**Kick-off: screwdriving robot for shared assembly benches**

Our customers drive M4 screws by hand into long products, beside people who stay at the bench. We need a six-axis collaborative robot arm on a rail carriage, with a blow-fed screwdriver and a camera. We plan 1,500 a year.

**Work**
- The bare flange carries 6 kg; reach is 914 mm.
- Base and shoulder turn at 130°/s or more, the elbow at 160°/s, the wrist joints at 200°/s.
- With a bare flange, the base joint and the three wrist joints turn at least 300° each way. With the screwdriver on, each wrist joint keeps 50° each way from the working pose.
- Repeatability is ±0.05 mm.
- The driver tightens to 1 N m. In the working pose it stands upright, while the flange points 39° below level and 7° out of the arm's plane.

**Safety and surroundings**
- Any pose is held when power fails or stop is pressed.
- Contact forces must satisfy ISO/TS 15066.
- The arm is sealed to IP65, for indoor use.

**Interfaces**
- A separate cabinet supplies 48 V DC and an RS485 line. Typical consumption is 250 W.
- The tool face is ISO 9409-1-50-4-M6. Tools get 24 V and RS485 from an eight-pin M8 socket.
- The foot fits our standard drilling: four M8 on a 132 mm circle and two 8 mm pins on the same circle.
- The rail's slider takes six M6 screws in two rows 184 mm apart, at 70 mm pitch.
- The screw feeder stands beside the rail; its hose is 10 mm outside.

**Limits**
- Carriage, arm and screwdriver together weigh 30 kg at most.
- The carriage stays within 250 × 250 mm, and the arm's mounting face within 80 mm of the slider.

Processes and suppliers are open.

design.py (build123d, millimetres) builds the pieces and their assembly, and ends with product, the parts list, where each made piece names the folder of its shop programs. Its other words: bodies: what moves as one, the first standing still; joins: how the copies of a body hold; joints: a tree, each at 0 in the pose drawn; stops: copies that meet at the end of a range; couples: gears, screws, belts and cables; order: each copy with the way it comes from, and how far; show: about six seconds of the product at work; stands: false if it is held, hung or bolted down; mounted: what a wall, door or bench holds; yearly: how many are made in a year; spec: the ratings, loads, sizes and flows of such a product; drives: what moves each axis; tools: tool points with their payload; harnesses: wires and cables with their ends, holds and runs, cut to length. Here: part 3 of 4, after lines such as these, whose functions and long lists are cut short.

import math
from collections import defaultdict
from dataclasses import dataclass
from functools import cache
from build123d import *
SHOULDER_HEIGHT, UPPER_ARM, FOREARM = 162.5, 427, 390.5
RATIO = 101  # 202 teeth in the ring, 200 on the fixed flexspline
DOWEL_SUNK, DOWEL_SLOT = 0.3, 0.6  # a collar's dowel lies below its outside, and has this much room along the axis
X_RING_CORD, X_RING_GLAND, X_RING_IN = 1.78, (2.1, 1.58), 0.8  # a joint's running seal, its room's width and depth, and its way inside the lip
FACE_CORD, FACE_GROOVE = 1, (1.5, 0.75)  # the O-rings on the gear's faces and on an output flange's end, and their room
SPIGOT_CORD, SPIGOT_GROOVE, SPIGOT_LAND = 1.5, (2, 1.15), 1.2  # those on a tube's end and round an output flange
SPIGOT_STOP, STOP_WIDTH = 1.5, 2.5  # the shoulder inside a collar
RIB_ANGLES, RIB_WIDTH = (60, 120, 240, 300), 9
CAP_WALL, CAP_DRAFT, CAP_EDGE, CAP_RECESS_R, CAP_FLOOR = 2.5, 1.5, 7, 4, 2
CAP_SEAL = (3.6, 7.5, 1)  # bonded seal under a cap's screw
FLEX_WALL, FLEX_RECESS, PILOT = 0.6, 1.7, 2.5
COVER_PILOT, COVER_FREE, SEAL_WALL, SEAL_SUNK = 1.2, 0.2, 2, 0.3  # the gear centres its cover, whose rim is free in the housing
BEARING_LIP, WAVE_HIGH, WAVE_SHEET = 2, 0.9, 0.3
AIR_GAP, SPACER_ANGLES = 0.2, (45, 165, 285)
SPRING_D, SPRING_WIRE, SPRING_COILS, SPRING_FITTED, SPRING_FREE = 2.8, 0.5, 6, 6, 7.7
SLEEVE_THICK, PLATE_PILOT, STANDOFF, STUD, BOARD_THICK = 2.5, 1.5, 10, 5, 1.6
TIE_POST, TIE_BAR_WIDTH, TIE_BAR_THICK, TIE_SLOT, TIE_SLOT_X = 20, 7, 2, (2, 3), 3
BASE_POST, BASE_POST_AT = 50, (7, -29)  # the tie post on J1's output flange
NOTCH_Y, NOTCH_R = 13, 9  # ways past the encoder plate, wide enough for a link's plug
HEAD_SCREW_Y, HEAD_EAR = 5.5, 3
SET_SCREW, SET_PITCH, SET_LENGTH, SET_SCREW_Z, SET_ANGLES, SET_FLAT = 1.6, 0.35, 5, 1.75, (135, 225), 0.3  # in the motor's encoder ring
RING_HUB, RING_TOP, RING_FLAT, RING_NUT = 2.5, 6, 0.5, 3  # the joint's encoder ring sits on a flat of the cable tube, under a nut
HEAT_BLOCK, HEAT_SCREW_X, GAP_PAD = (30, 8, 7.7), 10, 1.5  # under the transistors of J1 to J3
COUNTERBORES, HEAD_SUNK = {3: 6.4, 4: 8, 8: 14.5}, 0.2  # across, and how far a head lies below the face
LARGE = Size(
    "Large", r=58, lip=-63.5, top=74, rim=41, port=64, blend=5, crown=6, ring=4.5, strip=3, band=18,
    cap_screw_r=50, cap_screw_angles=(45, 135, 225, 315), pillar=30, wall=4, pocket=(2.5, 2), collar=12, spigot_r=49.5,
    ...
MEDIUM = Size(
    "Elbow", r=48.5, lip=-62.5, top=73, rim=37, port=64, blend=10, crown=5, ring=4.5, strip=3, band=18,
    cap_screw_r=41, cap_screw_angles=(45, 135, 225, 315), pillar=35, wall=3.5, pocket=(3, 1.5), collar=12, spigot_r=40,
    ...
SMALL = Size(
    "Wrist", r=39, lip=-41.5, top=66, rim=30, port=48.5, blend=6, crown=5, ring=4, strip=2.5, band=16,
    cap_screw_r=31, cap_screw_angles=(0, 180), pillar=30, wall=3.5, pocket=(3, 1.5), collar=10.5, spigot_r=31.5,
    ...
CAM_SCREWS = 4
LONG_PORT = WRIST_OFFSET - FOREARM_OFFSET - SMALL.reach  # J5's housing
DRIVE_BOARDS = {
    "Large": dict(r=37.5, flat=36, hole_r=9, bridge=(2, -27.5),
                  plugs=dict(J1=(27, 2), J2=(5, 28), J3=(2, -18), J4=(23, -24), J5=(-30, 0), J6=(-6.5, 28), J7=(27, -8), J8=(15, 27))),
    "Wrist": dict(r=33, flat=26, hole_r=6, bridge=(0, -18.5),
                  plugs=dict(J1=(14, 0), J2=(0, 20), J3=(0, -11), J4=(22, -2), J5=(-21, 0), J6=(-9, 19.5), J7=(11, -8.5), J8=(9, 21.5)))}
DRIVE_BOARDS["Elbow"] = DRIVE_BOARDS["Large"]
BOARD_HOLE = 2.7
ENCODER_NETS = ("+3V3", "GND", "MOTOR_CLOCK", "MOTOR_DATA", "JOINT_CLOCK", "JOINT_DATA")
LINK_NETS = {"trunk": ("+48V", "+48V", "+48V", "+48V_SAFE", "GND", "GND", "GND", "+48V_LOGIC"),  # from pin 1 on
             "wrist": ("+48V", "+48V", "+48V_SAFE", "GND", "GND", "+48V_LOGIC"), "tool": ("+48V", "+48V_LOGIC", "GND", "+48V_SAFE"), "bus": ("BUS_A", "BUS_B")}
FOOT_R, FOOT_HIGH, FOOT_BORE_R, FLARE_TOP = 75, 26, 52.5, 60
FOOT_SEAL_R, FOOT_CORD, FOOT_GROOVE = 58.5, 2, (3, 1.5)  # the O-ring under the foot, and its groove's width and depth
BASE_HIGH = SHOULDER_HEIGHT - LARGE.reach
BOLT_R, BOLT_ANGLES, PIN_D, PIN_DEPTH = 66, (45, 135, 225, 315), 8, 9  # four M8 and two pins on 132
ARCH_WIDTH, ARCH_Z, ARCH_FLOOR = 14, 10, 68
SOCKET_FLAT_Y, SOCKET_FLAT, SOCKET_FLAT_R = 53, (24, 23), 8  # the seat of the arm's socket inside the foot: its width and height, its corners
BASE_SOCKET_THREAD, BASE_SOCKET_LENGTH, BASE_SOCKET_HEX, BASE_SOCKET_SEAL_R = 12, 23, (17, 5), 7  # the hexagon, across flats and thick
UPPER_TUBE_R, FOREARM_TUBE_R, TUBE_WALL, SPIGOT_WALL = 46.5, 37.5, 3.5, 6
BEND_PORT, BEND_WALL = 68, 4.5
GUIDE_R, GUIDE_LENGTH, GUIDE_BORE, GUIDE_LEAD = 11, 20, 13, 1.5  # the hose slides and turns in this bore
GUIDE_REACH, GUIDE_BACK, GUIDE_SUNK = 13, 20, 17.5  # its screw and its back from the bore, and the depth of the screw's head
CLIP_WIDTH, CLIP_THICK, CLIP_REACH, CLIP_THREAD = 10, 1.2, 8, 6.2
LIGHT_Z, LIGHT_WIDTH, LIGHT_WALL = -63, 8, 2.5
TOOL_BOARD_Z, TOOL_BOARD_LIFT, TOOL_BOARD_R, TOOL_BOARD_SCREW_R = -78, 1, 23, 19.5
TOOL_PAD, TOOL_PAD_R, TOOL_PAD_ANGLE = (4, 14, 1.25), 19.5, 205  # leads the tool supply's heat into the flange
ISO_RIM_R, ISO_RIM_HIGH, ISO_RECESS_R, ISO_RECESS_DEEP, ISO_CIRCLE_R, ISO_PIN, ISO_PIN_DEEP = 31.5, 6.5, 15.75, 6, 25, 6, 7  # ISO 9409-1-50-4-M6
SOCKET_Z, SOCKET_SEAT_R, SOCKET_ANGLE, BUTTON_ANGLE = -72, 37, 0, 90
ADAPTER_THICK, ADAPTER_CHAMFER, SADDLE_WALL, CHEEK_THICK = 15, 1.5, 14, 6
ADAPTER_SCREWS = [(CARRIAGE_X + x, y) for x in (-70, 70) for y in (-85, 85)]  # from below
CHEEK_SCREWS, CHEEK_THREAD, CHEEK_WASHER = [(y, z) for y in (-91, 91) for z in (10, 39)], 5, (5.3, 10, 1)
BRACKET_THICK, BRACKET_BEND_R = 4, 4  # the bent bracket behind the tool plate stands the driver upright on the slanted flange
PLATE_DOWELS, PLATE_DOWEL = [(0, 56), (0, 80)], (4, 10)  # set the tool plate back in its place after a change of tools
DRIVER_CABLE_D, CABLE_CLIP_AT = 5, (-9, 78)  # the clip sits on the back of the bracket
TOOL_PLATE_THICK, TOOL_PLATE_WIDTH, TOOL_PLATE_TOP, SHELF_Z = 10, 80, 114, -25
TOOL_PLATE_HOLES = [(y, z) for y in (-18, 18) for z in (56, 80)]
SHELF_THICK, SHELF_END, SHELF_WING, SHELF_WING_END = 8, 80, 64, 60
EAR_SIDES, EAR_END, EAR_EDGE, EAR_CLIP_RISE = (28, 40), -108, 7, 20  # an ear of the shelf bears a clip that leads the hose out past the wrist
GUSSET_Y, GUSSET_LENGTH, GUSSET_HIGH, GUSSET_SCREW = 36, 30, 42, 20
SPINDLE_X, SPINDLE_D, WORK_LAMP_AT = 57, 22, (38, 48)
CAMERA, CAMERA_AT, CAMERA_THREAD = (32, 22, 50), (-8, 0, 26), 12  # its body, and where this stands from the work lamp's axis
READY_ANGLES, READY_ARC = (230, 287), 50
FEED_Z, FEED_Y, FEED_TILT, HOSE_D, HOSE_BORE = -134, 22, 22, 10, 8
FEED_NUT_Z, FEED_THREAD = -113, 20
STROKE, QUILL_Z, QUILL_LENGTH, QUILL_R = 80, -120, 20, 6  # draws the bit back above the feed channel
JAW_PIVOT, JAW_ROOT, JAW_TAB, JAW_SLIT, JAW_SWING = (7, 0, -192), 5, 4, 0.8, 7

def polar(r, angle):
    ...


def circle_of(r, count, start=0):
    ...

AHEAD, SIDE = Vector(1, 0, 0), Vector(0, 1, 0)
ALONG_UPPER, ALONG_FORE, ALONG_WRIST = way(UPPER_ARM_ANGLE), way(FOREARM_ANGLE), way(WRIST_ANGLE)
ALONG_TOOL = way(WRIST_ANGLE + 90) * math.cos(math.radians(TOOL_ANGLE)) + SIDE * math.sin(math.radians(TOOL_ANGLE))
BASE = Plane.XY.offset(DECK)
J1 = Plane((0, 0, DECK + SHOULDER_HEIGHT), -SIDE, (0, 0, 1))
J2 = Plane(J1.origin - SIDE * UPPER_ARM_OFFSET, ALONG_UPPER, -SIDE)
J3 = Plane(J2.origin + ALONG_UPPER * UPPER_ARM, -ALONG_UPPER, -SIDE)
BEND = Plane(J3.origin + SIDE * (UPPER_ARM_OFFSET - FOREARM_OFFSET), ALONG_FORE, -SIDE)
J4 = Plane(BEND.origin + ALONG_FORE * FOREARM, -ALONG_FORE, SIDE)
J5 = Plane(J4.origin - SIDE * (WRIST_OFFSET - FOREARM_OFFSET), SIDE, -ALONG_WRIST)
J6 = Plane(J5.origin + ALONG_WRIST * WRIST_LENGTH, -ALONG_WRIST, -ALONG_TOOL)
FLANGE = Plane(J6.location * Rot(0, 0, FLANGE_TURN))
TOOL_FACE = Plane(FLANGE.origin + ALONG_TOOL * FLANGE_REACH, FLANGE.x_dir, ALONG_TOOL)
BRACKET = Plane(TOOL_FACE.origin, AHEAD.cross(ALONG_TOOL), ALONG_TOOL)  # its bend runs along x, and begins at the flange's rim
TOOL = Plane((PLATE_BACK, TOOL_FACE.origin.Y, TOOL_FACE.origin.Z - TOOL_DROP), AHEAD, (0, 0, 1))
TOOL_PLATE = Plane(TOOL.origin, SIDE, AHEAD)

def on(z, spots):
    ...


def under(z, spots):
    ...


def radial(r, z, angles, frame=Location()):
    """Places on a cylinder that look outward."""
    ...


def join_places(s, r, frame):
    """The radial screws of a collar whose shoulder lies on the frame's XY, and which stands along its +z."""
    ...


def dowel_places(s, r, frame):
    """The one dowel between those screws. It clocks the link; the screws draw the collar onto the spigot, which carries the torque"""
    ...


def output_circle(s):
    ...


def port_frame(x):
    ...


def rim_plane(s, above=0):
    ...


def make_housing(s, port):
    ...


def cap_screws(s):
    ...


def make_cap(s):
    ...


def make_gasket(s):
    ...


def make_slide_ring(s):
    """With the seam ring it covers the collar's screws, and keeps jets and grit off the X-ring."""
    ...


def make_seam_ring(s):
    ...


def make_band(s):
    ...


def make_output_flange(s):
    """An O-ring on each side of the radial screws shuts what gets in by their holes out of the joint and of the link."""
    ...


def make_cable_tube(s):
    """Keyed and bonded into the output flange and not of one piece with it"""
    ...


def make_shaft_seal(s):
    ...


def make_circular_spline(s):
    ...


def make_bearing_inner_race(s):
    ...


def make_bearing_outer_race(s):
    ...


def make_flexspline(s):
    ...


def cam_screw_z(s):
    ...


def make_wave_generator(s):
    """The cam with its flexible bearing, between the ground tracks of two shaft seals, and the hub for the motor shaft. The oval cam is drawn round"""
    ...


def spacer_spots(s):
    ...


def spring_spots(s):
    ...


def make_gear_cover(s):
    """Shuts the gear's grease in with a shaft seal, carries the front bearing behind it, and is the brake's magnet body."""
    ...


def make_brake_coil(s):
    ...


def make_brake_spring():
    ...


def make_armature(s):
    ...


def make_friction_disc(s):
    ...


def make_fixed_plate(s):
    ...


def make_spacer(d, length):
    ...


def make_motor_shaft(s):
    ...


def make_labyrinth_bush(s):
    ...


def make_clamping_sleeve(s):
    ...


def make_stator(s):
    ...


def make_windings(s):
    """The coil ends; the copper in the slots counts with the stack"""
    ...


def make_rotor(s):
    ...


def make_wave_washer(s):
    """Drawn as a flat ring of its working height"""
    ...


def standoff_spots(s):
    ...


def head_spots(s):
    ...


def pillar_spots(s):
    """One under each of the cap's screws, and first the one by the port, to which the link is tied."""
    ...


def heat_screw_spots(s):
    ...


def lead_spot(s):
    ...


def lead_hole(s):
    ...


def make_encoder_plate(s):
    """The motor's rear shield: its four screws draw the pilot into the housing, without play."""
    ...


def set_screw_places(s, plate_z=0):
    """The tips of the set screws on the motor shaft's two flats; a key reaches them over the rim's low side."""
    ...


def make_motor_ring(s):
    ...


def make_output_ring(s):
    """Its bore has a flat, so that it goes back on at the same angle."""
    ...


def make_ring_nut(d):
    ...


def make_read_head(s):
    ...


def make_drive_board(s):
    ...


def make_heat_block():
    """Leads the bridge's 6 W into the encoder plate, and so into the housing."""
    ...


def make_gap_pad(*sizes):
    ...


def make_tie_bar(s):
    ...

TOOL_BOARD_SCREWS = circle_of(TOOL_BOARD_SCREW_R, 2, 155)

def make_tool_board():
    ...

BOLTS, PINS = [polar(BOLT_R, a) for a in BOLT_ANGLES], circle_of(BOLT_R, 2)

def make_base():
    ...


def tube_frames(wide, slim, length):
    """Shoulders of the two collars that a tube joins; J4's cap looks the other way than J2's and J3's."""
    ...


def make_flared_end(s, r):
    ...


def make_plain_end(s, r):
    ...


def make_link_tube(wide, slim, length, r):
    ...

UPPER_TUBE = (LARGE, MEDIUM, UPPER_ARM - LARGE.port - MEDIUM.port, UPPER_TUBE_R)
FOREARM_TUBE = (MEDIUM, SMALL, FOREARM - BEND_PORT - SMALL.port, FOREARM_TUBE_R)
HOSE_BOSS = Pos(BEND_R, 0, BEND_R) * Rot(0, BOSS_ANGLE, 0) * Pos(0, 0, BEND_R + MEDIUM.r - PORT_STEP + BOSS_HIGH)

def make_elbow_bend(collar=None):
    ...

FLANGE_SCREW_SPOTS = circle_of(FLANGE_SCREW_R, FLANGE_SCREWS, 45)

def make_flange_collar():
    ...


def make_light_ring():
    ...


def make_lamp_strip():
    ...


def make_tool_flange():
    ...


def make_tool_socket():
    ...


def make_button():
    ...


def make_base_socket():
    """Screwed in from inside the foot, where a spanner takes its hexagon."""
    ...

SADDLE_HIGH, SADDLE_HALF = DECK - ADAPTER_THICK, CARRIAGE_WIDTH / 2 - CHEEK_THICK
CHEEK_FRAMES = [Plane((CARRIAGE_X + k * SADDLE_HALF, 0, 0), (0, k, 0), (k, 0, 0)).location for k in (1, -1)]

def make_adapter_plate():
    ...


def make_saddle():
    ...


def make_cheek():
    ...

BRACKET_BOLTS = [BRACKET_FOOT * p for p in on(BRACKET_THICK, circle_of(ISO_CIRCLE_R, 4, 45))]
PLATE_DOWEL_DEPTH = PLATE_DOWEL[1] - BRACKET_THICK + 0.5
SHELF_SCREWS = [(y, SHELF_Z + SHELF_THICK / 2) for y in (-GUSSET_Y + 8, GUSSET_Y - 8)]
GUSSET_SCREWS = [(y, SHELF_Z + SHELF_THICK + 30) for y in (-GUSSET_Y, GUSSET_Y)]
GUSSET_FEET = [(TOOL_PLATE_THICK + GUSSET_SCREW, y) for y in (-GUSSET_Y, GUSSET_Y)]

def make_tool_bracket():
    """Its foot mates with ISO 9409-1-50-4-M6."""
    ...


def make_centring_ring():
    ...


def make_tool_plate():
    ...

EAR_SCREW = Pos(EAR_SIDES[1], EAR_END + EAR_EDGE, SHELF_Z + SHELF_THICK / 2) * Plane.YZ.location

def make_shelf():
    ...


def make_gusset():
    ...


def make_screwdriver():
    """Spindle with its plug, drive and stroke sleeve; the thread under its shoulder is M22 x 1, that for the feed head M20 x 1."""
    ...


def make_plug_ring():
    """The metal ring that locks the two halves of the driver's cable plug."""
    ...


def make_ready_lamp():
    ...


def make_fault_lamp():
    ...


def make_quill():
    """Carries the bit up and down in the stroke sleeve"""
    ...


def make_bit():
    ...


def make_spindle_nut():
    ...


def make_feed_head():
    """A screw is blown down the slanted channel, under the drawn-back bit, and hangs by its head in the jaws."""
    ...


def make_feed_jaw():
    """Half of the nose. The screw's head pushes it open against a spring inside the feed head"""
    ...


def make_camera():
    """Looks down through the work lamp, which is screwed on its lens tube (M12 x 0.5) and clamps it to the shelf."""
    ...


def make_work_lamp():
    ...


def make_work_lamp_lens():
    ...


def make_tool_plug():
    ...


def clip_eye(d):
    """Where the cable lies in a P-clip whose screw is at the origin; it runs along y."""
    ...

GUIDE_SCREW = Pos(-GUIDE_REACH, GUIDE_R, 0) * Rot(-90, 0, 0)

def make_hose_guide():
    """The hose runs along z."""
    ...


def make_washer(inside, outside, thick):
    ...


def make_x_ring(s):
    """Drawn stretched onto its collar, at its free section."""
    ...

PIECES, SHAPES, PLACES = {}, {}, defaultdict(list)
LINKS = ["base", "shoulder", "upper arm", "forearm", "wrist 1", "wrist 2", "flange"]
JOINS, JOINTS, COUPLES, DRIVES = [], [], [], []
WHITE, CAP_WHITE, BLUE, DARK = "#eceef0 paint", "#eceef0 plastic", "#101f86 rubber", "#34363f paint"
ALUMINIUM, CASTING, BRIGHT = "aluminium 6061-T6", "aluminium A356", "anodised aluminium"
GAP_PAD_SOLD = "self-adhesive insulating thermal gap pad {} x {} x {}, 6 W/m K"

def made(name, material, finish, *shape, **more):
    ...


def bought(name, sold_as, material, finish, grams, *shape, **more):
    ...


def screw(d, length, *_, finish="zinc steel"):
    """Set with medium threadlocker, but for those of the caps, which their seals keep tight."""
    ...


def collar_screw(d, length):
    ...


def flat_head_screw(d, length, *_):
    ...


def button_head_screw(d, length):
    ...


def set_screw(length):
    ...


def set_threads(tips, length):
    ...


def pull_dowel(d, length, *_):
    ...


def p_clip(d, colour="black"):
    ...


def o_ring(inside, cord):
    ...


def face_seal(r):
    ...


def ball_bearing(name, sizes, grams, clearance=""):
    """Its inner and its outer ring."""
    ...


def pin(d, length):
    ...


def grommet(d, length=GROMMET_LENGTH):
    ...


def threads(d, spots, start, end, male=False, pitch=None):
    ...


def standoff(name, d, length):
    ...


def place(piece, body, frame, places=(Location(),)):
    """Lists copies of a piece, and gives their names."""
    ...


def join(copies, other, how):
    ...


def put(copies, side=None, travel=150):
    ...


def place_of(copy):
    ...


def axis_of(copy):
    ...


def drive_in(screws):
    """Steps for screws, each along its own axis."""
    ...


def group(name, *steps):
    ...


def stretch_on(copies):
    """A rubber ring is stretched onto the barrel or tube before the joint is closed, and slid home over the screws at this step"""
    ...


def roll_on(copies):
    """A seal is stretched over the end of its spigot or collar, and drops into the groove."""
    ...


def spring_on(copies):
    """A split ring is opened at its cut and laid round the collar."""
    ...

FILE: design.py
class Module:
    """One joint: its copies, joins, hinges and drive, and the steps that build it."""

    def __init__(self, name, s, frame, link, driven, clocked, port=None):
        self.name, self.s, self.frame, self.link, self.driven, self.port = name, s, frame, link, driven, port or s.port
        self.spinning, rear, front, n = f"{name} rotor", frame.z_dir, -frame.z_dir, s.name
        fixed = lambda piece, *places: place(piece, link, frame, *places)
        turning = lambda piece, *places: place(piece, driven, Plane(frame.origin, clocked, rear), *places)
        spinning = lambda piece, *places: place(piece, self.spinning, frame, *places)
        at = lambda *heights: [Pos(0, 0, z) for z in heights]
        cam_circle = circle_of(s.cam_screw[2], CAM_SCREWS, 45)

        self.housing = fixed(made("Long wrist housing" if port else f"{n} housing", CASTING, WHITE, make_housing, s, self.port))

        motor = f"frameless torque motor {s.motor[0]} x {s.motor[1]}, bore {s.motor[5]}, {s.motor_torque} N m, 48 V"
        stator = fixed(bought(f"{n} stator", motor, "laminated silicon steel", "steel", s.grams["stack"], make_stator, s))
        self.windings = fixed(bought(f"{n} windings", motor, "copper, potted", "copper", s.grams["windings"], make_windings, s))
        rotor = spinning(bought(f"{n} rotor", motor, "steel ring with neodymium magnets", "nickel", s.grams["rotor"], make_rotor, s))
        shaft = spinning(made(f"{n} motor shaft", "aluminium 7075-T6", "aluminium", make_motor_shaft, s))
        bush = spinning(made(f"{n} labyrinth bush", ALUMINIUM, "aluminium", make_labyrinth_bush, s))
        sleeve = spinning(made(f"{n} clamping sleeve", "aluminium 7075-T6", "aluminium", make_clamping_sleeve, s))
        rings = ball_bearing(f"{n} bearing", s.bearing, s.grams["bearing"], ", C4 clearance")  # stays free on the warm aluminium shaft
        inner, outer = spinning(rings[0], at(*s.bearing_z)), fixed(rings[1], at(*s.bearing_z))
        washer = fixed(bought(f"{n} wave washer", f"wave spring washer for a {s.bearing[2]} mm bore, {WAVE_SHEET} thick, 1.8 free, 40 N", "spring steel",
                              "bright steel", 0.6, make_wave_washer, s, flexible=True), at(s.bearing_z[1] + s.bearing[3]))

        cover = fixed(made(f"{n} gear cover", "free-cutting steel 11SMnPb30", "blackened steel", make_gear_cover, s))
        self.coil = fixed(bought(f"{n} brake coil", f"potted brake coil {2 * s.coil[1]} mm, 48 V, 2 W to hold, 0.25 A to pull in", "copper", "copper", s.grams["coil"], make_brake_coil, s))
        springs = fixed(made("Brake spring", "spring steel", "bright steel", make_brake_spring), on(s.pole_z - SPRING_FITTED, spring_spots(s)))
        d, length = s.brake_screw[0], round(s.spacer)
        spacers = fixed(bought(f"Brake spacer {length}", f"ground spacer sleeve for M{d}, {2 * d:g} x {length}", "steel", "zinc steel", 0.4, make_spacer, d, length),
                        on(s.pole_z, spacer_spots(s)))
        # The armature is drawn pulled in and counts as part of the housing; without current it slides by the air gap and clamps the disc
        armature = fixed(made(f"{n} brake armature", "steel DC01", "blackened steel", make_armature, s), at(s.pole_z))
        disc = spinning(made(f"{n} friction disc", "phenolic laminate", "#6b4a2b plastic", make_friction_disc, s), at(s.pole_z + s.steel + AIR_GAP / 2))
        fixed_plate = fixed(made(f"{n} brake plate", "steel DC01", "blackened steel", make_fixed_plate, s), at(s.pole_z + s.spacer))
        brake_screws = fixed(flat_head_screw(*s.brake_screw), on(s.brake_z, spacer_spots(s)))

        gear = f"strain wave reducer, hat unit {s.gear} with sealed crossed roller bearing, 100 to 1, {s.torque[0]} N m mean, {s.torque[1]} N m peak"
        flexspline = fixed(bought(f"{n} flexspline", gear, "alloy steel", "grey steel", s.grams["flex"], make_flexspline, s))
        outer_race = fixed(bought(f"{n} output bearing outer race", gear, "bearing steel", "bright steel", s.grams["outer"], make_bearing_outer_race, s))
        inner_race = turning(bought(f"{n} output bearing inner race", gear, "bearing steel", "bright steel", s.grams["inner"], make_bearing_inner_race, s,
                                    threads=threads(s.output_screw[0], output_circle(s), s.race_z, s.race_z + 8)))
        spline = turning(bought(f"{n} circular spline", gear, "ductile iron", "grey steel", s.grams["spline"], make_circular_spline, s))
        cam = spinning(bought(f"{n} wave generator", gear, "alloy steel", "bright steel", s.grams["cam"], make_wave_generator, s))
        gear_screws = fixed(screw(*s.gear_screw), under(s.race_z + 1, circle_of(s.gear_screw[2], s.screws, s.half_step)))
        cam_screws = spinning(screw(*s.cam_screw), under(cam_screw_z(s), cam_circle))

        flange = turning(made(f"{n} output flange", "aluminium 7075-T6", "aluminium", make_output_flange, s))
        shaft_seal = bought(f"{n} shaft seal", "shaft seal {} x {} x {}, NBR".format(*s.seal), "rubber NBR", "black rubber", 3, make_shaft_seal, s)
        seal, brake_seal = turning(shaft_seal, at(s.spline_z - s.seal[2] - SEAL_SUNK)), fixed(shaft_seal, under(s.cover_z, [(0, 0)]))
        spline_seal = turning(face_seal(s.face_seal_r[0]), at(s.spline_z + FACE_GROOVE[1] / 2))
        cover_seal = fixed(face_seal(s.face_seal_r[1]), at(s.cover_z - FACE_GROOVE[1] / 2))
        end_seal = turning(o_ring(2 * (s.spigot_r - FACE_GROOVE[0]), FACE_CORD), at(s.flange_z + FACE_GROOVE[1] / 2))
        spigot_seal = turning(o_ring(2 * (s.spigot_r - SPIGOT_CORD), SPIGOT_CORD), at(s.spline_z + PILOT - SPIGOT_LAND - SPIGOT_GROOVE[0] / 2))
        nut_d, nut_z = s.tube_bearing[1], s.plate_z + RING_TOP
        tube = turning(made(f"{n} cable tube", ALUMINIUM, "aluminium", make_cable_tube, s))
        rings = ball_bearing(f"{n} tube bearing", s.tube_bearing, s.grams["tube_bearing"])
        steady = turning(rings[0], at(s.tube_bearing_z)) + spinning(rings[1], at(s.tube_bearing_z))
        self.grommets = turning(grommet(2 * s.tube_bore_r), under(s.flange_z, [(0, 0)]) + at(s.tube_end))
        output_screws = turning(screw(*s.output_screw), under(s.flange_z + s.output_screw[0] + HEAD_SUNK, output_circle(s)))

        plate = fixed(made(f"{n} encoder plate", ALUMINIUM, "aluminium", make_encoder_plate, s))
        lead_grommet = fixed(grommet(lead_hole(s), s.plate_thick + PLATE_PILOT), on(s.plate_z, [lead_spot(s)]))
        plate_screws = fixed(screw(3, 12), on(s.plate_z, [polar(s.rib_screw_r, a) for a in RIB_ANGLES]))
        encoder = f"dual absolute magnetic encoder {2 * s.encoder_r:g}, 17 bit on the motor and 19 bit on the joint, BiSS, 3.3 V"
        motor_ring = spinning(bought(f"{n} motor encoder ring", f"{encoder}: motor ring", "stainless steel", "blackened steel", 14, make_motor_ring, s,
                                     threads=set_threads(set_screw_places(s), 6)), at(s.plate_z))
        set_screws = spinning(set_screw(SET_LENGTH), [tip * Pos(0, 0, SET_LENGTH) for tip in set_screw_places(s, s.plate_z)])
        output_ring = turning(bought(f"{n} output encoder ring", f"{encoder}: output ring", "stainless steel", "blackened steel", 9, make_output_ring, s), at(s.plate_z))
        ring_nut = turning(bought(f"Encoder nut M{nut_d}", f"thin hexagon panel nut M{nut_d} x {s.ring_pitch}, {nut_d + 2} across flats, with locking patch", "brass", "nickel",
                                  round(0.12 * nut_d, 1), make_ring_nut, nut_d, threads=threads(nut_d, [(0, 0)], 0, RING_NUT, pitch=s.ring_pitch)), at(nut_z))
        self.head = fixed(bought(f"{n} encoder read head", f"{encoder}: read head", "PBT", "black plastic", 2, make_read_head, s), at(s.plate_z))
        head_screws = fixed(screw(2, 8), on(s.plate_z + HEAD_EAR, head_spots(s)))
        standoffs = fixed(standoff("Board standoff", 2.5, STANDOFF), on(s.plate_z, standoff_spots(s)))
        board_size = SMALL if s is SMALL else LARGE
        self.board = fixed(made(f"{board_size.name} drive board", "FR4", "green", make_drive_board, board_size), at(s.board_z))
        board_screws = fixed(screw(2.5, 6), on(s.board_z + BOARD_THICK, standoff_spots(s)[2:]))
        posts = fixed(standoff("Tie post", 2.5, TIE_POST), on(s.board_z + BOARD_THICK, standoff_spots(s)[:2]))
        self.bar = fixed(made(f"{board_size.name} tie bar", "acetal (POM)", "white plastic", make_tie_bar, board_size), [Pos(0, standoff_spots(s)[0][1], s.bar_z)])
        self.bar_screws = fixed(screw(2.5, 6), on(s.bar_z + TIE_BAR_THICK, standoff_spots(s)[:2]))
        self.pillars = fixed(standoff(f"{n} cap pillar", 3, s.pillar), on(s.plate_z, pillar_spots(s)))
        fit_plate = [put(plate, rear)]
        if s is not SMALL:
            bridge = [DRIVE_BOARDS[n]["bridge"]]
            block = fixed(made("Heat block", ALUMINIUM, "aluminium", make_heat_block), on(s.plate_z, bridge))
            block_screws = fixed(screw(3, 10), under(s.deck_z - PLATE_PILOT + 3 + HEAD_SUNK, heat_screw_spots(s)))
            pad = fixed(bought("Gap pad", GAP_PAD_SOLD.format(*HEAT_BLOCK[:2], GAP_PAD), "soft silicone rubber", "#b9a7c9 rubber", 2,
                               make_gap_pad, *HEAT_BLOCK[:2], GAP_PAD), on(s.plate_z + HEAT_BLOCK[2], bridge))
            join(pad, block, "glue")
            fit_plate = [group(f"{name} plate", put(plate), put(block, rear), *drive_in(block_screws), put(pad, rear)), put([f"@{name} plate"], rear)]

        gasket = fixed(made(f"{n} cap gasket", "foam", "#d4d6da rubber", make_gasket, s), [rim_plane(s).location])
        cap = fixed(made(f"{n} cap", "PC-ABS", CAP_WHITE, make_cap, s))
        cap_seals = fixed(bought("Cap screw seal", "bonded seal M3, {} x {} x {}, nitrile".format(*CAP_SEAL), "steel and rubber NBR", "zinc steel", 0.2,
                                 make_washer, *CAP_SEAL), on(s.plate_z + s.pillar + CAP_FLOOR, cap_screws(s)))
        cap_fixings = fixed(button_head_screw(3, 8), on(s.plate_z + s.pillar + CAP_FLOOR + CAP_SEAL[2], cap_screws(s)))
        x_ring = turning(bought(f"{n} X-ring", f"rotary seal, X-ring {s.x_ring} x {X_RING_CORD}, NBR 70, fitted greased", "rubber NBR", "black rubber",
                                round(s.x_ring / 100, 1), make_x_ring, s), at(s.lip + X_RING_IN + X_RING_GLAND[0] / 2))
        slide_ring = turning(made(f"{n} slide ring", "PTFE", CAP_WHITE, make_slide_ring, s, flexible=True), at(-s.reach))
        seam_ring = turning(made(f"{n} seam ring", "rubber NBR", BLUE, make_seam_ring, s), at(-s.reach))
        join_screws = turning(collar_screw(*s.join_screw), join_places(s, s.join_seat_r, Pos(0, 0, -s.reach)))
        dowels = turning(pull_dowel(*s.dowel), dowel_places(s, s.collar_r - DOWEL_SUNK, Pos(0, 0, -s.reach)))

        for copies, other in ((stator + gasket, self.housing), (rotor + bush, shaft), (self.coil + outer[:1], cover), (tube, flange)):
            join(copies, other, "glue")
        for copies, other in ((sleeve + inner + steady[1:], shaft), (seal + dowels, flange), (brake_seal, cover), (self.grommets, tube), (lead_grommet, plate),
                              (plate, self.housing)):
            join(copies, other, "press")

        on_link, moves = sorted((link, driven), key=LINKS.index)
        hinge = {"type": "hinge", "axis": list(rear)}
        JOINTS.append({"name": name, "on": on_link, "moves": moves, "at": self.point(0, 0, (s.race_z + s.hat_z) / 2), "range": [-360, 360], **hinge})
        JOINTS.append({"name": self.spinning, "on": link, "moves": self.spinning, "at": self.point(0, 0, s.stack_z), **hinge})
        COUPLES.append({"follows": self.spinning, "drive": name, "ratio": RATIO if moves == driven else -RATIO, "unit": True,
                        "between": cam + (spline if moves == driven else flexspline)})
        DRIVES.append({"joint": name, "by": stator + rotor, "rated": s.torque[0], "peak": s.torque[1], "speed": s.speed, "brake": True})

        # The brake's screws go in last, so that the disc lies loose while the shaft's square enters it.
        # The front bearing's bond cures on an arbor that centres the shaft's nose on the cover's pilot.
        self.build = [
            group(f"{name} shaft", put(shaft), put(bush, rear), put(rotor, rear), put(sleeve, rear), put([inner[1], outer[1]], rear), put([inner[0], outer[0]], front)),
            group(f"{name} brake", put(cover), put(brake_seal, front), put(self.coil, rear), put(springs, rear), put(armature, rear),
                  put(spacers, rear), put(disc, rear), put(fixed_plate, rear), put([f"@{name} shaft"], rear), *drive_in(brake_screws)),
            group(f"{name} output", put(flange), put(seal, rear), put(tube, front), put(self.grommets[:1], front), put(end_seal, front, 20), roll_on(spigot_seal)),
            group(f"{name} gear", put(flexspline + outer_race + inner_race + spline + cam), put(cover_seal, rear, 20), put(spline_seal, front, 20)),
            group(name, put(self.housing), put(stator + self.windings, front), put([f"@{name} brake"], front),
                  put([f"@{name} gear"], front), *drive_in(gear_screws), *drive_in(cam_screws),
                  put([f"@{name} output"], front), *drive_in(output_screws), put(washer, rear), *fit_plate, *drive_in(plate_screws),
                  put(lead_grommet, rear), put(steady, rear), put(motor_ring, rear), *drive_in(set_screws), put(output_ring, rear), *drive_in(ring_nut),
                  put(self.grommets[1:], rear), put(self.head, rear), *drive_in(head_screws), *drive_in(standoffs), *drive_in(self.pillars),
                  put(self.board, rear), *drive_in(board_screws), *drive_in(posts), put(self.bar, rear), *drive_in(self.bar_screws))]
        self.seal = roll_on(x_ring)
        self.fasten = [*drive_in(dowels), *drive_in(join_screws), spring_on(slide_ring), stretch_on(seam_ring)]
        self.close = [put(gasket, rear, 60), put(cap, rear, 60), put(cap_seals, rear, 60), *drive_in(cap_fixings)]

    def point(self, *local):
        return list(self.frame.from_local_coords(local))


def link_tube(body, frame, sizes):
    """A tube, the group that it makes with its two ends and their O-rings, and for each end the steps that pin it, screw it on and cover the screws.
    The bonds cure in a jig that holds the two dowel holes in line."""
    name, ends = body.capitalize(), []
    tube = place(made(f"{name} tube", ALUMINIUM, BRIGHT, make_link_tube, *sizes), body, frame)
    sealed = group(f"{body} tube", put(tube))
    for (s, end), kind, make in zip(tube_frames(*sizes[:3]), ("flared", "plain"), (make_flared_end, make_plain_end)):
        spigot = place(made(f"{name} {kind} end", ALUMINIUM, BRIGHT, make, s, sizes[3]), body, frame, [end])
        seal = place(o_ring(2 * (s.spigot_r - SPIGOT_GROOVE[0]), SPIGOT_CORD), body, frame, [end * Pos(0, 0, SPIGOT_GROOVE[1] / 2 - SPIGOT_STOP)])
        dowels = place(pull_dowel(*s.dowel), body, frame, dowel_places(s, s.collar_r - DOWEL_SUNK, end))
        screws = place(collar_screw(*s.join_screw), body, frame, join_places(s, s.join_seat_r, end))
        join(spigot, tube, "glue")
        join(dowels, spigot, "press")
        sealed["steps"] += [put(spigot, -axis_of(spigot[0]), 40), put(seal, -axis_of(seal[0]), 20)]
        ends.append([*drive_in(dowels), *drive_in(screws), stretch_on(place(made(f"{s.name} band", "rubber NBR", BLUE, make_band, s), body, frame, [end]))])
    return tube, sealed, ends


saddle = place(made("Carriage saddle", "aluminium 6063-T6", BRIGHT, make_saddle), "base", Plane.XY)
cheeks = place(made("Carriage cheek", ALUMINIUM, BRIGHT, make_cheek), "base", Plane.XY, CHEEK_FRAMES)
PIECES["Washer M5"], SHAPES["Washer M5"] = {"bought": "ISO7089 M5", "finish": "zinc steel"}, (make_washer, *CHEEK_WASHER)
cheek_washers = place("Washer M5", "base", Plane.XY, [frame * p for frame in CHEEK_FRAMES for p in on(CHEEK_THICK, CHEEK_SCREWS)])
cheek_screws = place(screw(CHEEK_THREAD, 16), "base", Plane.XY, [p * Pos(0, 0, CHEEK_WASHER[2]) for p in PLACES["Washer M5"]])
adapter = place(made("Adapter plate", ALUMINIUM, BRIGHT, make_adapter_plate), "base", BASE)
adapter_screws = place(screw(6, 20), "base", Plane.XY, under(SADDLE_HIGH - 12, ADAPTER_SCREWS))
base_pins = place(pin(PIN_D, 16), "base", BASE, on(-8, PINS))
base = place(made("Base", ALUMINIUM, BRIGHT, make_base), "base", BASE)
base_seal = place(o_ring(2 * FOOT_SEAL_R - FOOT_CORD, FOOT_CORD), "base", BASE, [Pos(0, 0, FOOT_GROOVE[1] / 2)])
base_bolts = place(screw(8, 30), "base", BASE, on(FOOT_HIGH - 8 - HEAD_SUNK, BOLTS))
BASE_SOCKET = radial(SOCKET_FLAT_Y, ARCH_Z, [270])[0]
base_socket = place(bought("Base socket", "sealed push-pull panel socket with leads, for rear mounting, screening M12 x 1 body with locking patch, 63 V, "
                           "two contacts of 16 A and four of 3 A", "brass", "black plastic", 20, make_base_socket,
                           threads=threads(BASE_SOCKET_THREAD, [(0, 0)], 0, BASE_SOCKET_LENGTH, male=True, pitch=1)), "base", BASE, [BASE_SOCKET])
socket_seal = place(face_seal(BASE_SOCKET_SEAL_R), "base", BASE, [BASE_SOCKET * Pos(0, 0, -FACE_GROOVE[1] / 2)])

base_post = place(standoff("Base tie post", 4, BASE_POST), "base", BASE, under(BASE_HIGH - SPIGOT_STOP, [BASE_POST_AT]))
join(base_pins, adapter, "press")

MODULES = j1, j2, j3, j4, j5, j6 = (
    Module("J1", LARGE, J1, "shoulder", "base", BASE.x_dir), Module("J2", LARGE, J2, "upper arm", "shoulder", -J1.z_dir),
    Module("J3", MEDIUM, J3, "upper arm", "forearm", BEND.x_dir), Module("J4", SMALL, J4, "forearm", "wrist 1", -J5.z_dir),
    Module("J5", SMALL, J5, "wrist 1", "wrist 2", -J6.z_dir, LONG_PORT), Module("J6", SMALL, J6, "wrist 2", "flange", FLANGE.x_dir))
upper_tube, upper_sealed, upper_ends = link_tube("upper arm", Plane(J2.location * port_frame(LARGE.port)), UPPER_TUBE)
forearm_tube, forearm_sealed, forearm_ends = link_tube("forearm", Plane(BEND.location * port_frame(BEND_PORT)), FOREARM_TUBE)
elbow_bend = place(made("Elbow bend", CASTING, WHITE, make_elbow_bend), "forearm", BEND)
GUIDE = Plane(BEND.location * HOSE_BOSS * Pos(GUIDE_REACH, 0, GUIDE_R) * Rot(90, 0, 0))
hose_guide = place(made("Hose guide", "acetal (POM)", "white plastic", make_hose_guide), "forearm", GUIDE)
hose_guide_screw = place(screw(4, 10, finish="blackened steel"), "forearm", GUIDE, [GUIDE_SCREW * Pos(0, 0, -GUIDE_SUNK)])

SOCKET_PLACE, BUTTON_PLACE = radial(SOCKET_SEAT_R, SOCKET_Z, (SOCKET_ANGLE, BUTTON_ANGLE))
flange_collar = place(made("Flange collar", ALUMINIUM, BRIGHT, make_flange_collar), "flange", FLANGE)
lamp_strip = place(bought("Lamp strip", "flexible RGB LED strip with leads, self-adhesive, 24 V 1.5 W", "polyimide", "white plastic", 2, make_lamp_strip), "flange", FLANGE)
light_ring = place(made("Light ring", "silicone", "#cfe0ff plastic", make_light_ring), "flange", FLANGE)
tool_flange = place(made("Tool flange", ALUMINIUM, BRIGHT, make_tool_flange), "flange", FLANGE)
flange_screws = place(screw(3, 16), "flange", FLANGE, on(SMALL.flange_z - 5, FLANGE_SCREW_SPOTS))
tool_board_spacers = place(bought("Tool board spacer", f"insulating spacer for M2.5, 6 x {TOOL_BOARD_LIFT}", "PA66", "white plastic", 0.03,
                                  make_washer, BOARD_HOLE, 6, TOOL_BOARD_LIFT), "flange", FLANGE, on(TOOL_BOARD_Z, TOOL_BOARD_SCREWS))
tool_pad = place(bought("Tool gap pad", GAP_PAD_SOLD.format(*TOOL_PAD), "soft silicone rubber", "#b9a7c9 rubber", 0.3, make_gap_pad, *TOOL_PAD),
                 "flange", FLANGE, [Rot(0, 0, TOOL_PAD_ANGLE) * Pos(TOOL_PAD_R, 0, TOOL_BOARD_Z)])
tool_board = place(made("Tool board", "FR4", "green", make_tool_board), "flange", FLANGE, [Pos(0, 0, TOOL_BOARD_Z + TOOL_BOARD_LIFT)])
tool_board_screws = place(screw(2.5, 6), "flange", FLANGE, on(TOOL_BOARD_Z + TOOL_BOARD_LIFT + BOARD_THICK, TOOL_BOARD_SCREWS[:1]))
flange_post = place(standoff("Tie post", 2.5, TIE_POST), "flange", FLANGE, on(TOOL_BOARD_Z + TOOL_BOARD_LIFT + BOARD_THICK, TOOL_BOARD_SCREWS[1:]))
tool_socket = place(bought("Tool socket", "M8 panel connector with leads, 8 pins of 1.5 A each, 30 V, sealed", "brass", "nickel", 6, make_tool_socket,
                           threads=threads(8, [(0, 0)], 0, -8, True, 1) + threads(8, [(0, 0)], 2.5, 8, True, 1)), "flange", FLANGE, [SOCKET_PLACE])
button = place(bought("Guiding button", "sealed push button M8 with leads, 24 V 0.1 A", "stainless steel", "bright steel", 5, make_button,
                      threads=threads(8, [(0, 0)], 0, -10, True, 1)), "flange", FLANGE, [BUTTON_PLACE])
join(lamp_strip, flange_collar, "glue")
join(tool_pad, tool_flange, "glue")

SPINDLE = Plane(TOOL.location * Pos(SPINDLE_X, 0, 0))
DRIVER = f"electric screwdriver spindle with geared motor and a linear actuator for {STROKE} mm of bit stroke, 24 V 50 W, input limited to 2.5 A, 1.2 N m up to 200 rpm, 80 N, RS485"
FEED_HEAD = "blow-feed head with union nut and two sprung jaws for M4 screws"
bracket = place(made("Tool bracket", "stainless steel 304", "bright steel", make_tool_bracket), "flange", BRACKET)
centring_ring = place(made("Centring ring", "stainless steel 303", "bright steel", make_centring_ring), "flange", BRACKET)
flange_dowel = place(pin(ISO_PIN, 10), "flange", TOOL_FACE, on(-ISO_PIN_DEEP, [polar(ISO_CIRCLE_R, SOCKET_ANGLE)]))
bracket_bolts = place(button_head_screw(6, 12), "flange", BRACKET, BRACKET_BOLTS)
plate_dowels = place(pin(*PLATE_DOWEL), "flange", TOOL_PLATE, under(PLATE_DOWEL_DEPTH, PLATE_DOWELS))
tool_plate = place(made("Tool plate", ALUMINIUM, "#6d7388 paint", make_tool_plate), "flange", TOOL_PLATE)
tool_plate_screws = place(screw(4, 10, finish="blackened steel"), "flange", TOOL_PLATE, on(TOOL_PLATE_THICK - 4 - HEAD_SUNK, TOOL_PLATE_HOLES))
cable_clip = place(p_clip(DRIVER_CABLE_D), "flange", TOOL_PLATE, [under(-BRACKET_THICK, [CABLE_CLIP_AT])[0] * Rot(0, 0, 90)])
cable_clip_screw = place(screw(4, 6), "flange", TOOL_PLATE, under(-BRACKET_THICK - 2 * CLIP_THICK, [CABLE_CLIP_AT]))
shelf = place(made("Tool shelf", ALUMINIUM, DARK, make_shelf), "flange", TOOL)
gussets = place(made("Tool gusset", ALUMINIUM, DARK, make_gusset), "flange", TOOL,
                [Pos(TOOL_PLATE_THICK, y, SHELF_Z + SHELF_THICK) * Rot(90, 0, 0) for y in (-GUSSET_Y, GUSSET_Y)])
ear_clip = place(p_clip(HOSE_D, "white"), "flange", TOOL, [EAR_SCREW * Rot(0, 0, 90 - EAR_CLIP_RISE)])
ear_clip_screw = place(screw(4, 8), "flange", TOOL, [EAR_SCREW * Pos(0, 0, 2 * CLIP_THICK)])
gusset_screws = place(screw(3, 16), "flange", TOOL, under(SHELF_Z, GUSSET_FEET))
shelf_screws = place(screw(3, 16), "flange", TOOL_PLATE, under(3 + HEAD_SUNK, SHELF_SCREWS + GUSSET_SCREWS))
driver = place(bought("Screwdriver", DRIVER, "steel", DARK, 850, make_screwdriver, threads=threads(SPINDLE_D, [(0, 0)], SHELF_Z + 2, -38, True, 1)
                      + threads(FEED_THREAD, [(0, 0)], FEED_NUT_Z, FEED_Z, True, 1)), "flange", SPINDLE)
driver_lamps = place(bought("Ready lamp", DRIVER, "PC", "#8dff9a plastic", 0.3, make_ready_lamp), "flange", SPINDLE, [Rot(0, 0, a) for a in READY_ANGLES])
driver_lamps += place(bought("Fault lamp", DRIVER, "PC", "#ff2a2a plastic", 0.2, make_fault_lamp), "flange", SPINDLE, radial(15, 35, [280]))
plug_ring = place(bought("Screwdriver plug ring", DRIVER, "brass", "nickel", 10, make_plug_ring), "flange", SPINDLE)
quill = place(bought("Screwdriver quill", DRIVER, "steel", "steel", 14, make_quill), "quill", SPINDLE)
bit = place(bought("Screwdriver bit", DRIVER, "tool steel", "steel", 10, make_bit), "bit", SPINDLE)
spindle_nut = place(bought("Spindle nut", "spindle nut M22 x 1 with two flats", "steel", "blackened steel", 26, make_spindle_nut,
                           threads=threads(SPINDLE_D, [(0, 0)], 0, -11, pitch=1)), "flange", SPINDLE, [Pos(0, 0, SHELF_Z)])
feed_head = place(bought("Feed head", FEED_HEAD, "steel", "#4a4d57 paint", 190, make_feed_head,
                         threads=threads(FEED_THREAD, [(0, 0)], FEED_NUT_Z, FEED_Z, pitch=1)), "flange", SPINDLE)
jaws = [place(bought("Feed jaw", FEED_HEAD, "hardened steel", "#4a4d57 paint", 19, make_feed_jaw), f"jaw {k + 1}", SPINDLE, [Rot(0, 0, 180 * k)])[0] for k in range(2)]
camera = place(bought("Camera", "vision sensor with lens tube and lead, 24 V 2 W, RS485", "aluminium", "#c9c9dc paint", 60, make_camera,
                      threads=threads(CAMERA_THREAD, [(0, 0)], SHELF_Z + 2, SHELF_Z - 9, True, 0.5)), "flange", TOOL, on(0, [WORK_LAMP_AT]))
WORK_LAMP = "ring lamp with leads, 56 mm, 24 V 2 W"
work_lamp = place(bought("Work lamp", WORK_LAMP, "aluminium", "#6d7388 paint", 70, make_work_lamp, threads=threads(CAMERA_THREAD, [(0, 0)], 0, -10, pitch=0.5)),
                  "flange", TOOL, on(SHELF_Z, [WORK_LAMP_AT]))
work_lamp += place(bought("Work lamp lens", WORK_LAMP, "PC", "white plastic", 12, make_work_lamp_lens), "flange", TOOL, on(SHELF_Z, [WORK_LAMP_AT]))
tool_plug = place(bought("Tool plug", "angled M8 cable plug, 8 pins of 1.5 A each", "TPU", "black plastic", 6, make_tool_plug, threads=threads(8, [(0, 0)], 2.5, 8.5, pitch=1)),
                  "flange", FLANGE, [SOCKET_PLACE])
for pressed, other in ((centring_ring, bracket), (flange_dowel, tool_flange), (plate_dowels, tool_plate)):
    join(pressed, other, "press")
on_spindle = list(SPINDLE.from_local_coords((0, 0, QUILL_Z + QUILL_LENGTH / 2)))
JOINTS.append({"name": "stroke", "type": "slide", "on": "flange", "moves": "quill", "at": on_spindle, "axis": [0, 0, 1], "range": [0, STROKE]})
JOINTS.append({"name": "bit", "type": "hinge", "on": "quill", "moves": "bit", "at": on_spindle, "axis": [0, 0, -1]})
DRIVES.append({"joint": "stroke", "by": driver + quill, "rated": 30, "peak": 80, "speed": 250})
DRIVES.append({"joint": "bit", "by": quill + bit, "rated": 0.4, "peak": 1.2, "speed": 3600})
STOPS = [{"joint": "stroke", "at": end, "between": quill + driver} for end in (0, STROKE)]
for k, (jaw, where) in enumerate(zip(jaws, PLACES["Feed jaw"])):
    JOINTS.append({"name": f"jaw {k + 1}", "type": "hinge", "on": "flange", "moves": f"jaw {k + 1}", "at": list((where * Pos(JAW_PIVOT)).position),
                   "axis": list(-Plane(where).y_dir), "range": [0, JAW_SWING], "holds_by": [jaw, *feed_head]})
    STOPS += [{"joint": f"jaw {k + 1}", "at": end, "between": [jaw, *feed_head]} for end in (0, JAW_SWING)]

Z, X = Vector(0, 0, 1), Vector(1, 0, 0)
ORDER = [
    *(step for module in MODULES for step in module.build),
    group("tool flange", put(tool_flange), put(tool_board_spacers + tool_pad, J6.z_dir), put(tool_board, J6.z_dir), *drive_in(tool_board_screws + flange_post), *drive_in(tool_socket + button),
          group("lit collar", put(flange_collar), put(lamp_strip, ALONG_TOOL), put(light_ring, ALONG_TOOL)),
          put(["@lit collar"], J6.z_dir), *drive_in(flange_screws), j6.seal),
    group("wrist", put(["@J6"]), put(["@tool flange"], ALONG_TOOL, 40), *j6.fasten, j5.seal, put(["@J5"], J5.z_dir, 40), *j5.fasten, j4.seal),
    group("base", put(base), j1.seal), group("socket", put(base_socket), put(socket_seal, -SIDE, 40)),
    group("foot", put(["@J1"]), *drive_in(base_post), put(["@base"], -Z, 80), *j1.fasten, put(["@socket"], SIDE, 30), put(base_seal, -Z, 40), j2.seal),
    upper_sealed, forearm_sealed,
    group("arm", put(["@J2"]), put(["@upper arm tube"], ALONG_UPPER, 40), *upper_ends[0], put(["@foot"], SIDE, 40), *j2.fasten,
          put(["@J3"], ALONG_UPPER, 40), *upper_ends[1],
          group("forearm", put(elbow_bend), put(["@forearm tube"], ALONG_FORE, 40), *forearm_ends[0], j3.seal),
          put(["@forearm"], SIDE, 40), *j3.fasten, put(["@J4"], ALONG_FORE, 40), *forearm_ends[1],
          put(["@wrist"], -SIDE, 40), *j4.fasten, *(step for module in MODULES for step in module.close)),
    put(saddle), put(cheeks[:1], X), put(cheeks[1:], -X), *drive_in(cheek_washers + cheek_screws), put(adapter, Z), *drive_in(adapter_screws), put(base_pins, Z),
    put(["@arm"], Z, 40), *({"put": [bolt], "path": [[0, 0, 42], [*polar(250, a), 0]]} for bolt, a in zip(base_bolts, BOLT_ANGLES)),
    group("bracket", put(bracket), put(centring_ring, -ALONG_TOOL), put(cable_clip, -X), *drive_in(cable_clip_screw)),
    put(flange_dowel, ALONG_TOOL, 40), put(["@bracket"], ALONG_TOOL, 40), *drive_in(bracket_bolts),
    group("holder", put(shelf), put(gussets, Z), *drive_in(gusset_screws), put(tool_plate, -X), *drive_in(shelf_screws),
          put(plate_dowels, -X), put(camera, Z), put(work_lamp, -Z)),
    put(["@holder"], X), *drive_in(tool_plate_screws), put(driver + driver_lamps + plug_ring + quill + bit, Z, 400), put(spindle_nut, -Z, 250), put(feed_head + jaws, -Z),
    *drive_in(tool_plug), *drive_in(ear_clip), *drive_in(ear_clip_screw), put(hose_guide, GUIDE.y_dir, 60), *drive_in(hose_guide_screw)]

# ---------------------------------------------------------------- wiring
# The control cabinet feeds three rails of 48 V (SELV, so no link needs an earth) and an RS485 pair to the base socket, whose body takes the cable's screen.
#   +48V drives the motors and the tool: 5 A as a rule, behind a 16 A fuse and a contactor. The braking resistor stays on it when this opens.
#   +48V_SAFE, behind a 2 A fuse and the safety relay, feeds brakes and gate drivers, and enables the tool's supply. Without it
#   bridges and screwdriver go dead and the springs close the brakes, whatever the motors feed back. The stop button opens both relay and contactor.
#   +48V_LOGIC, behind a 1 A fuse, feeds processors, encoders and light ring. It stays on, so that they watch the stop.
# The links run from board to board (J2 to J1): fine-stranded torsion wire in PTFE, loose in a sleeve so that each wire twists by itself.
#   Where a thinner one starts, the board's outlet (J6) is fused: 8 A at the elbow, 2 A for the flange.
#   The bus is a twisted pair outside the sleeve, with plugs of its own (J8 to J7).
#   Both are threaded through their joint before the next collar is mated, and tied on both sides of it.
# Each drive board makes 12 V for its gate drivers and 3.3 V for its controller, its monitor and the encoder (J5). Its three half bridges
#   feed the motor (J3), and two low-side switches in series the brake's coil (J4).
# The tool board makes 24 V for the lamp strip (J4), and 24 V for the tool socket (J3) behind a resettable fuse of 3 A; two pairs of
#   contacts share this. It reads the guiding button (J2).
# The screwdriver takes 24 V and RS485 from the tool socket, and feeds the work lamp and the camera: 2.1 A at its rated loads, 2.7 A at most.
HARNESSES = []
COLOURS = ("white", "brown", "green", "yellow", "grey", "pink", "blue", "red")  # DIN 47100
TOOL_NETS = (("TOOL_A", 0.05), ("TOOL_B", 0.05), ("IO1", 0.3), ("IO0", 0.3), ("+24V_TOOL", 1.4), ("GND", 1.4), ("+24V_TOOL", 1.4), ("GND", 1.4))  # from pin 1 on, with their amps
SENSOR_CORES = (("+24V_TOOL", 1, 0.1), ("GND", 3, 0.1), ("TOOL_A", 2, 0.05), ("TOOL_B", 4, 0.05))
LINK_SIZES = {"trunk": (20, 4.9, 16), "wrist": (22, 3.7, 8), "tool": (24, 2.9, 1.7), "bus": (26, 1.8, 0.05)}  # AWG, the bundle's diameter, amps
THIN_WIRES = {"+48V_SAFE": ("orange", 0.6), "+48V_LOGIC": ("violet", 0.2), "BUS_A": ("yellow", 0.05), "BUS_B": ("white", 0.05)}
BUS_SIDES = dict(J1=300, J2=0, J3=90, J4=90, J5=210, J6=90)  # the angle at which the bus lies beside the link in each cable tube
TAPE_PITCH = 75  # of the three tapes in the upper arm
# Free lengths, from the first end to each hold in turn and on to the last end
CUT_LENGTHS = {"Large motor": [75], "Large brake": [120], "Large encoder": [43], "Elbow motor": [70], "Elbow brake": [115], "Elbow encoder": [45],
               "Wrist motor": [65], "Wrist brake": [90], "Wrist encoder": [40],
               "Base link": [46, 212, 22], "Base bus": [50, 206, 24], "Shoulder link": [22, 229, 35], "Shoulder bus": [24, 214, 31],
               "Upper arm link": [35, 150, 77, 77, 152, 28], "Upper arm bus": [31, 150, 77, 77, 157, 20], "Forearm link": [17, 580, 27], "Forearm bus": [24, 580, 26],
               "Wrist 1 link": [17, 206, 26], "Wrist 1 bus": [22, 208, 26], "Wrist 2 link": [17, 175, 26], "Wrist 2 bus": [21, 176, 26],
               "Flange link": [21, 140, 20], "Flange bus": [22, 148, 23], "Tool socket leads": [32], "Button leads": [39], "Lamp strip leads": [38],
               "Screwdriver cable": [410, 77], "Work lamp lead": [120], "Camera lead": [195], "Feed hose": [160, 1675]}


def harness(name, after, way, wires=(), cable=None, size=None, **words):
    """One run; way: an end, points and holds, the other end; wires: net, size and colour, and amps, from pin 1 on."""
    lengths, holds = iter(CUT_LENGTHS[size or name]), {}
    via = ["a", next(lengths)]
    for step in way[1:-1]:
        if isinstance(step, dict):
            holds[f"hold {len(holds) + 1}"] = step
            via += [f"hold {len(holds)}", next(lengths)]
        else:
            via.append(list(step))
    HARNESSES.append({"name": name, "after": after, "ends": {"a": way[0], "b": way[-1]}, "holds": holds, "runs": [{"via": [*via, "b"], **words}],
                      "wires": [[net, f"a.{k + 1}", f"b.{k + 1}", kind, amps] for k, (net, kind, amps) in enumerate(wires)],
                      "cables": [{"from": "a", "to": "b", **cable}] if cable else []})


def plug(board, ref, threaded=False):
    return {"board": board[0], "ref": ref, "keyed": "a sleeve on the lead bears its socket's number", **({"fitted_in_place": True} if threaded else {})}


def leads(unit, where, pitch):
    """Wires that leave a unit along the place's z, in a row along its x."""
    return {"on": unit[0], "by": "lead", "at": list(where.position), "out": list(Plane(where).z_dir), "row": list(Plane(where).x_dir), "pitch": pitch}


def tie(piece, at, along):
    return {"tie": piece[0], "at": list(at), "along": list(along)}


def taped(kind):
    """Along the upper arm's tube, the bus across from the link."""
    z = (UPPER_TUBE_R - TUBE_WALL - LINK_SIZES[kind][1] / 2 - 0.4) * (-1 if kind == "bus" else 1)
    return [{"by": "tape", "on": upper_tube[0], "at": j2.point(UPPER_ARM / 2 + k * TAPE_PITCH, 0, z), "along": list(ALONG_UPPER)} for k in (-1, 0, 1)]


def clipped(clip, d):
    eye = Plane(place_of(clip[0]) * clip_eye(d))
    return {"by": clip[0], "at": list(eye.origin), "along": list(eye.y_dir)}


def later(step, way):
    """A stretch whose ties and plug are closed at a later step."""
    return [{**x, "after": step} if isinstance(x, dict) else x for x in way]


def bow(start, end, low, high):
    """Up from start, over, and down to end."""
    (x0, y0), (x1, y1) = start, end
    return [(x0, y0, low), ((x0 + x1) / 2, (y0 + y1) / 2, high), (x1 + (x0 - x1) / 10, y1 + (y0 - y1) / 10, (low + high) / 2)]


def over_board(m, start, ref, high):
    top = m.s.board_z + BOARD_THICK
    return [m.point(*p) for p in bow(start, DRIVE_BOARDS[m.s.name]["plugs"][ref], top + high - 8, top + high)]


def from_tube(m, kind, ref="J2"):
    """From the board over the tie bar and out through the cable tube. The contacts of this end pass the tube, and then get their housing."""
    s, bar_y = m.s, standoff_spots(m.s)[0][1]
    ref, on_bar, aside = ("J8", 2 * TIE_SLOT_X, s.tube_bore_r / 2) if kind == "bus" else (ref, -2 * TIE_SLOT_X, -1)
    return [plug(m.board, ref, True), tie(m.bar, m.point(on_bar, bar_y, s.bar_z + TIE_BAR_THICK + LINK_SIZES[kind][1] / 2), m.frame.y_dir),
            *(m.point(*polar(aside, BUS_SIDES[m.name]), z) for z in (s.bar_z - 10, s.board_z, 0, s.flange_z - 4))]


def by_port(m, kind):
    """From the side port past the encoder plate and along the pillar to the board, the bus on its other side; the finished plug passes this way."""
    s, x, beside = m.s, m.s.notch_x - 2, polar(2.9 + LINK_SIZES[kind][1] / 2, 130 if m.s is SMALL else 105)
    ref, side = ("J7", -1) if kind == "bus" else ("J1", 1)
    return [m.point(s.r + 2, side * NOTCH_Y / 3, 2), m.point(x + 2, side * (NOTCH_Y - 3), s.deck_z - 5), m.point(x, side * (NOTCH_Y - 3), s.plate_z),
            tie(m.pillars, m.point(s.cap_screw_r + beside[0], side * beside[1], s.board_z + 10), m.frame.z_dir), plug(m.board, ref)]


def in_foot(kind):
    """From the back of the base socket to the tie post."""
    back, x, beside = PLACES["Base socket"][0] * under(-BASE_SOCKET_HEX[1], [(0, 0)])[0], *((5, 5) if kind == "bus" else (-2, -7))
    spots = [(x + u, v) for u, v in circle_of(0.6 if kind == "bus" else 2.5, len(LINK_NETS[kind]))]
    pins = {str(k + 1): list(back.position + Vector(u, 0, v)) for k, (u, v) in enumerate(spots)}
    return [{**leads(base_socket, Pos(x, 0, 0) * back, 1.2), "pins": pins}, tie(base_post, *in_base((BASE_POST_AT[0] + beside, BASE_POST_AT[1], 45)), Z)]


def to_tool_board(kind):
    spot, ref = (polar(TOOL_BOARD_SCREW_R, 324), "J5") if kind == "bus" else (polar(TOOL_BOARD_SCREW_R - 4, 335), "J1")
    return [tie(flange_post, *in_flange((*spot, -60)), J6.z_dir), plug(tool_board, ref)]


def cable_of(kind, d, *cores):
    """Cores: net, pin and amps."""
    return {"kind": kind, "d": d, "cores": [[net, str(pin), str(pin), colour, amps] for (net, pin, amps), colour in zip(cores, COLOURS)]}


def link_and_bus(name, after, way, kind, amps=None, fused=False):
    """way(kind) gives the way of each."""
    (gauge, _, most), nets = LINK_SIZES[kind], LINK_NETS[kind]
    share = round((amps or most) / nets.count("GND"), 1)
    wires = {"+48V": ("+48V_OUT>+48V" if fused else "+48V", f"AWG{gauge} PTFE flex red", share), "GND": ("GND", f"AWG{gauge} PTFE flex black", share),
             **{net: (net, f"AWG26 PTFE flex {colour}", load) for net, (colour, load) in THIN_WIRES.items()}}
    harness(f"{name} link", after, way(kind), [wires[net] for net in nets], cover="sleeve")
    harness(f"{name} bus", after, way("bus"), [wires[net] for net in LINK_NETS["bus"]], cover="twisted")


for m in MODULES:
    s, flat, top = m.s, DRIVE_BOARDS[m.s.name]["flat"] + 2.5, m.bar_screws[-1]
    riser = polar(flat if s is SMALL else max(s.lead_r, MEDIUM.lead_r + 2), s.lead_angle)
    harness(f"{m.name} motor", top,
            [leads(m.windings, m.frame.location * Pos(*lead_spot(s), s.winding_end) * Rot(0, 0, s.lead_angle + 90), 1.2 if s is SMALL else 2.1),
             m.point(*lead_spot(s), s.plate_z - 2), m.point(*riser, s.board_z), *over_board(m, riser, "J3", 22 if s is SMALL else 25), plug(m.board, "J3", True)],
            [(net, f"AWG{s.phase[1]} PTFE {colour}", s.phase[0]) for net, colour in zip("UVW", ("red", "white", "black"))], size=f"{s.name} motor")
    harness(f"{m.name} brake", m.coil[0],
            [leads(m.coil, m.frame.location * Pos(s.coil[1] - 0.1, 0, s.pole_z - 2.2) * Plane.YZ.location, 1),
             m.point(s.brake_r, 0, s.pole_z - 2.2), m.point(s.riser_r, -2, s.brake_room_z - 2), m.point(s.notch_x, -NOTCH_Y, s.deck_z),
             *over_board(m, (s.notch_x - 1, -NOTCH_Y), "J4", 16), *later(top, [plug(m.board, "J4")])],
            [("+48V_SAFE", "AWG26 PTFE orange", 0.25), ("BRAKE", "AWG26 PTFE blue", 0.25)], size=f"{s.name} brake")
    harness(f"{m.name} encoder", top,
            [leads(m.head, m.frame.location * radial(s.encoder_r + 6, s.plate_z + 5, [180])[0] * Rot(0, 0, 90), 0.8),
             m.point(3 - flat, 3, s.plate_z + 5), m.point(-flat, 5.5, s.board_z), *over_board(m, (-flat, 5.5), "J5", 13), plug(m.board, "J5")],
            [(net, f"AWG30 PTFE {colour}", 0.03) for net, colour in zip(ENCODER_NETS, COLOURS)], size=f"{s.name} encoder")

in_base, in_flange, in_tool = ((lambda *points, frame=frame: [frame.from_local_coords(p) for p in points]) for frame in (BASE, FLANGE, TOOL))
link_and_bus("Base", "@socket", lambda k: [*in_foot(k), *from_tube(j1, k)[::-1]], "trunk")
link_and_bus("Shoulder", j2.bar_screws[-1], lambda k: [*from_tube(j2, k), *later("@foot", by_port(j1, k)[1:])], "trunk", 15)
link_and_bus("Upper arm", "@upper arm tube", lambda k: [*by_port(j2, k)[::-1], *taped(k), *later("@J3", by_port(j3, k))], "trunk", 12)
link_and_bus("Forearm", j3.bar_screws[-1], lambda k: [*from_tube(j3, k, "J6"), BEND.from_local_coords((BEND_PORT, 0, 0)), *later("@J4", by_port(j4, k))],
             "wrist", fused=True)
link_and_bus("Wrist 1", j4.bar_screws[-1], lambda k: [*from_tube(j4, k), *later("@wrist", by_port(j5, k))], "wrist", 6)
link_and_bus("Wrist 2", j5.bar_screws[-1], lambda k: [*from_tube(j5, k), *later("@J5", by_port(j6, k)[1:])], "wrist", 4)
link_and_bus("Flange", flange_post[0], lambda k: [*later("@tool flange", from_tube(j6, k, "J6")), *to_tool_board(k)], "tool", fused=True)

harness("Tool socket leads", button[0], [leads(tool_socket, FLANGE.location * SOCKET_PLACE * Pos(0, 0, -8) * Rot(180, 0, 90), 0.9),
                                         *in_flange((22, 0, SOCKET_Z + 1), (15, 0, LIGHT_Z + 1)), plug(tool_board, "J3", True)],
        [(net, f"AWG26 PTFE {colour}", amps) for (net, amps), colour in zip(TOOL_NETS, COLOURS)])
harness("Button leads", button[0], [leads(button, FLANGE.location * BUTTON_PLACE * Pos(0, 0, -10) * Rot(180, 0, 90), 1),
                                    *in_flange((0, 22, SOCKET_Z + 1), (-7, 10, LIGHT_Z)), plug(tool_board, "J2")],
        [("BUTTON", "AWG28 PTFE white", 0.01), ("GND", "AWG28 PTFE black", 0.01)])
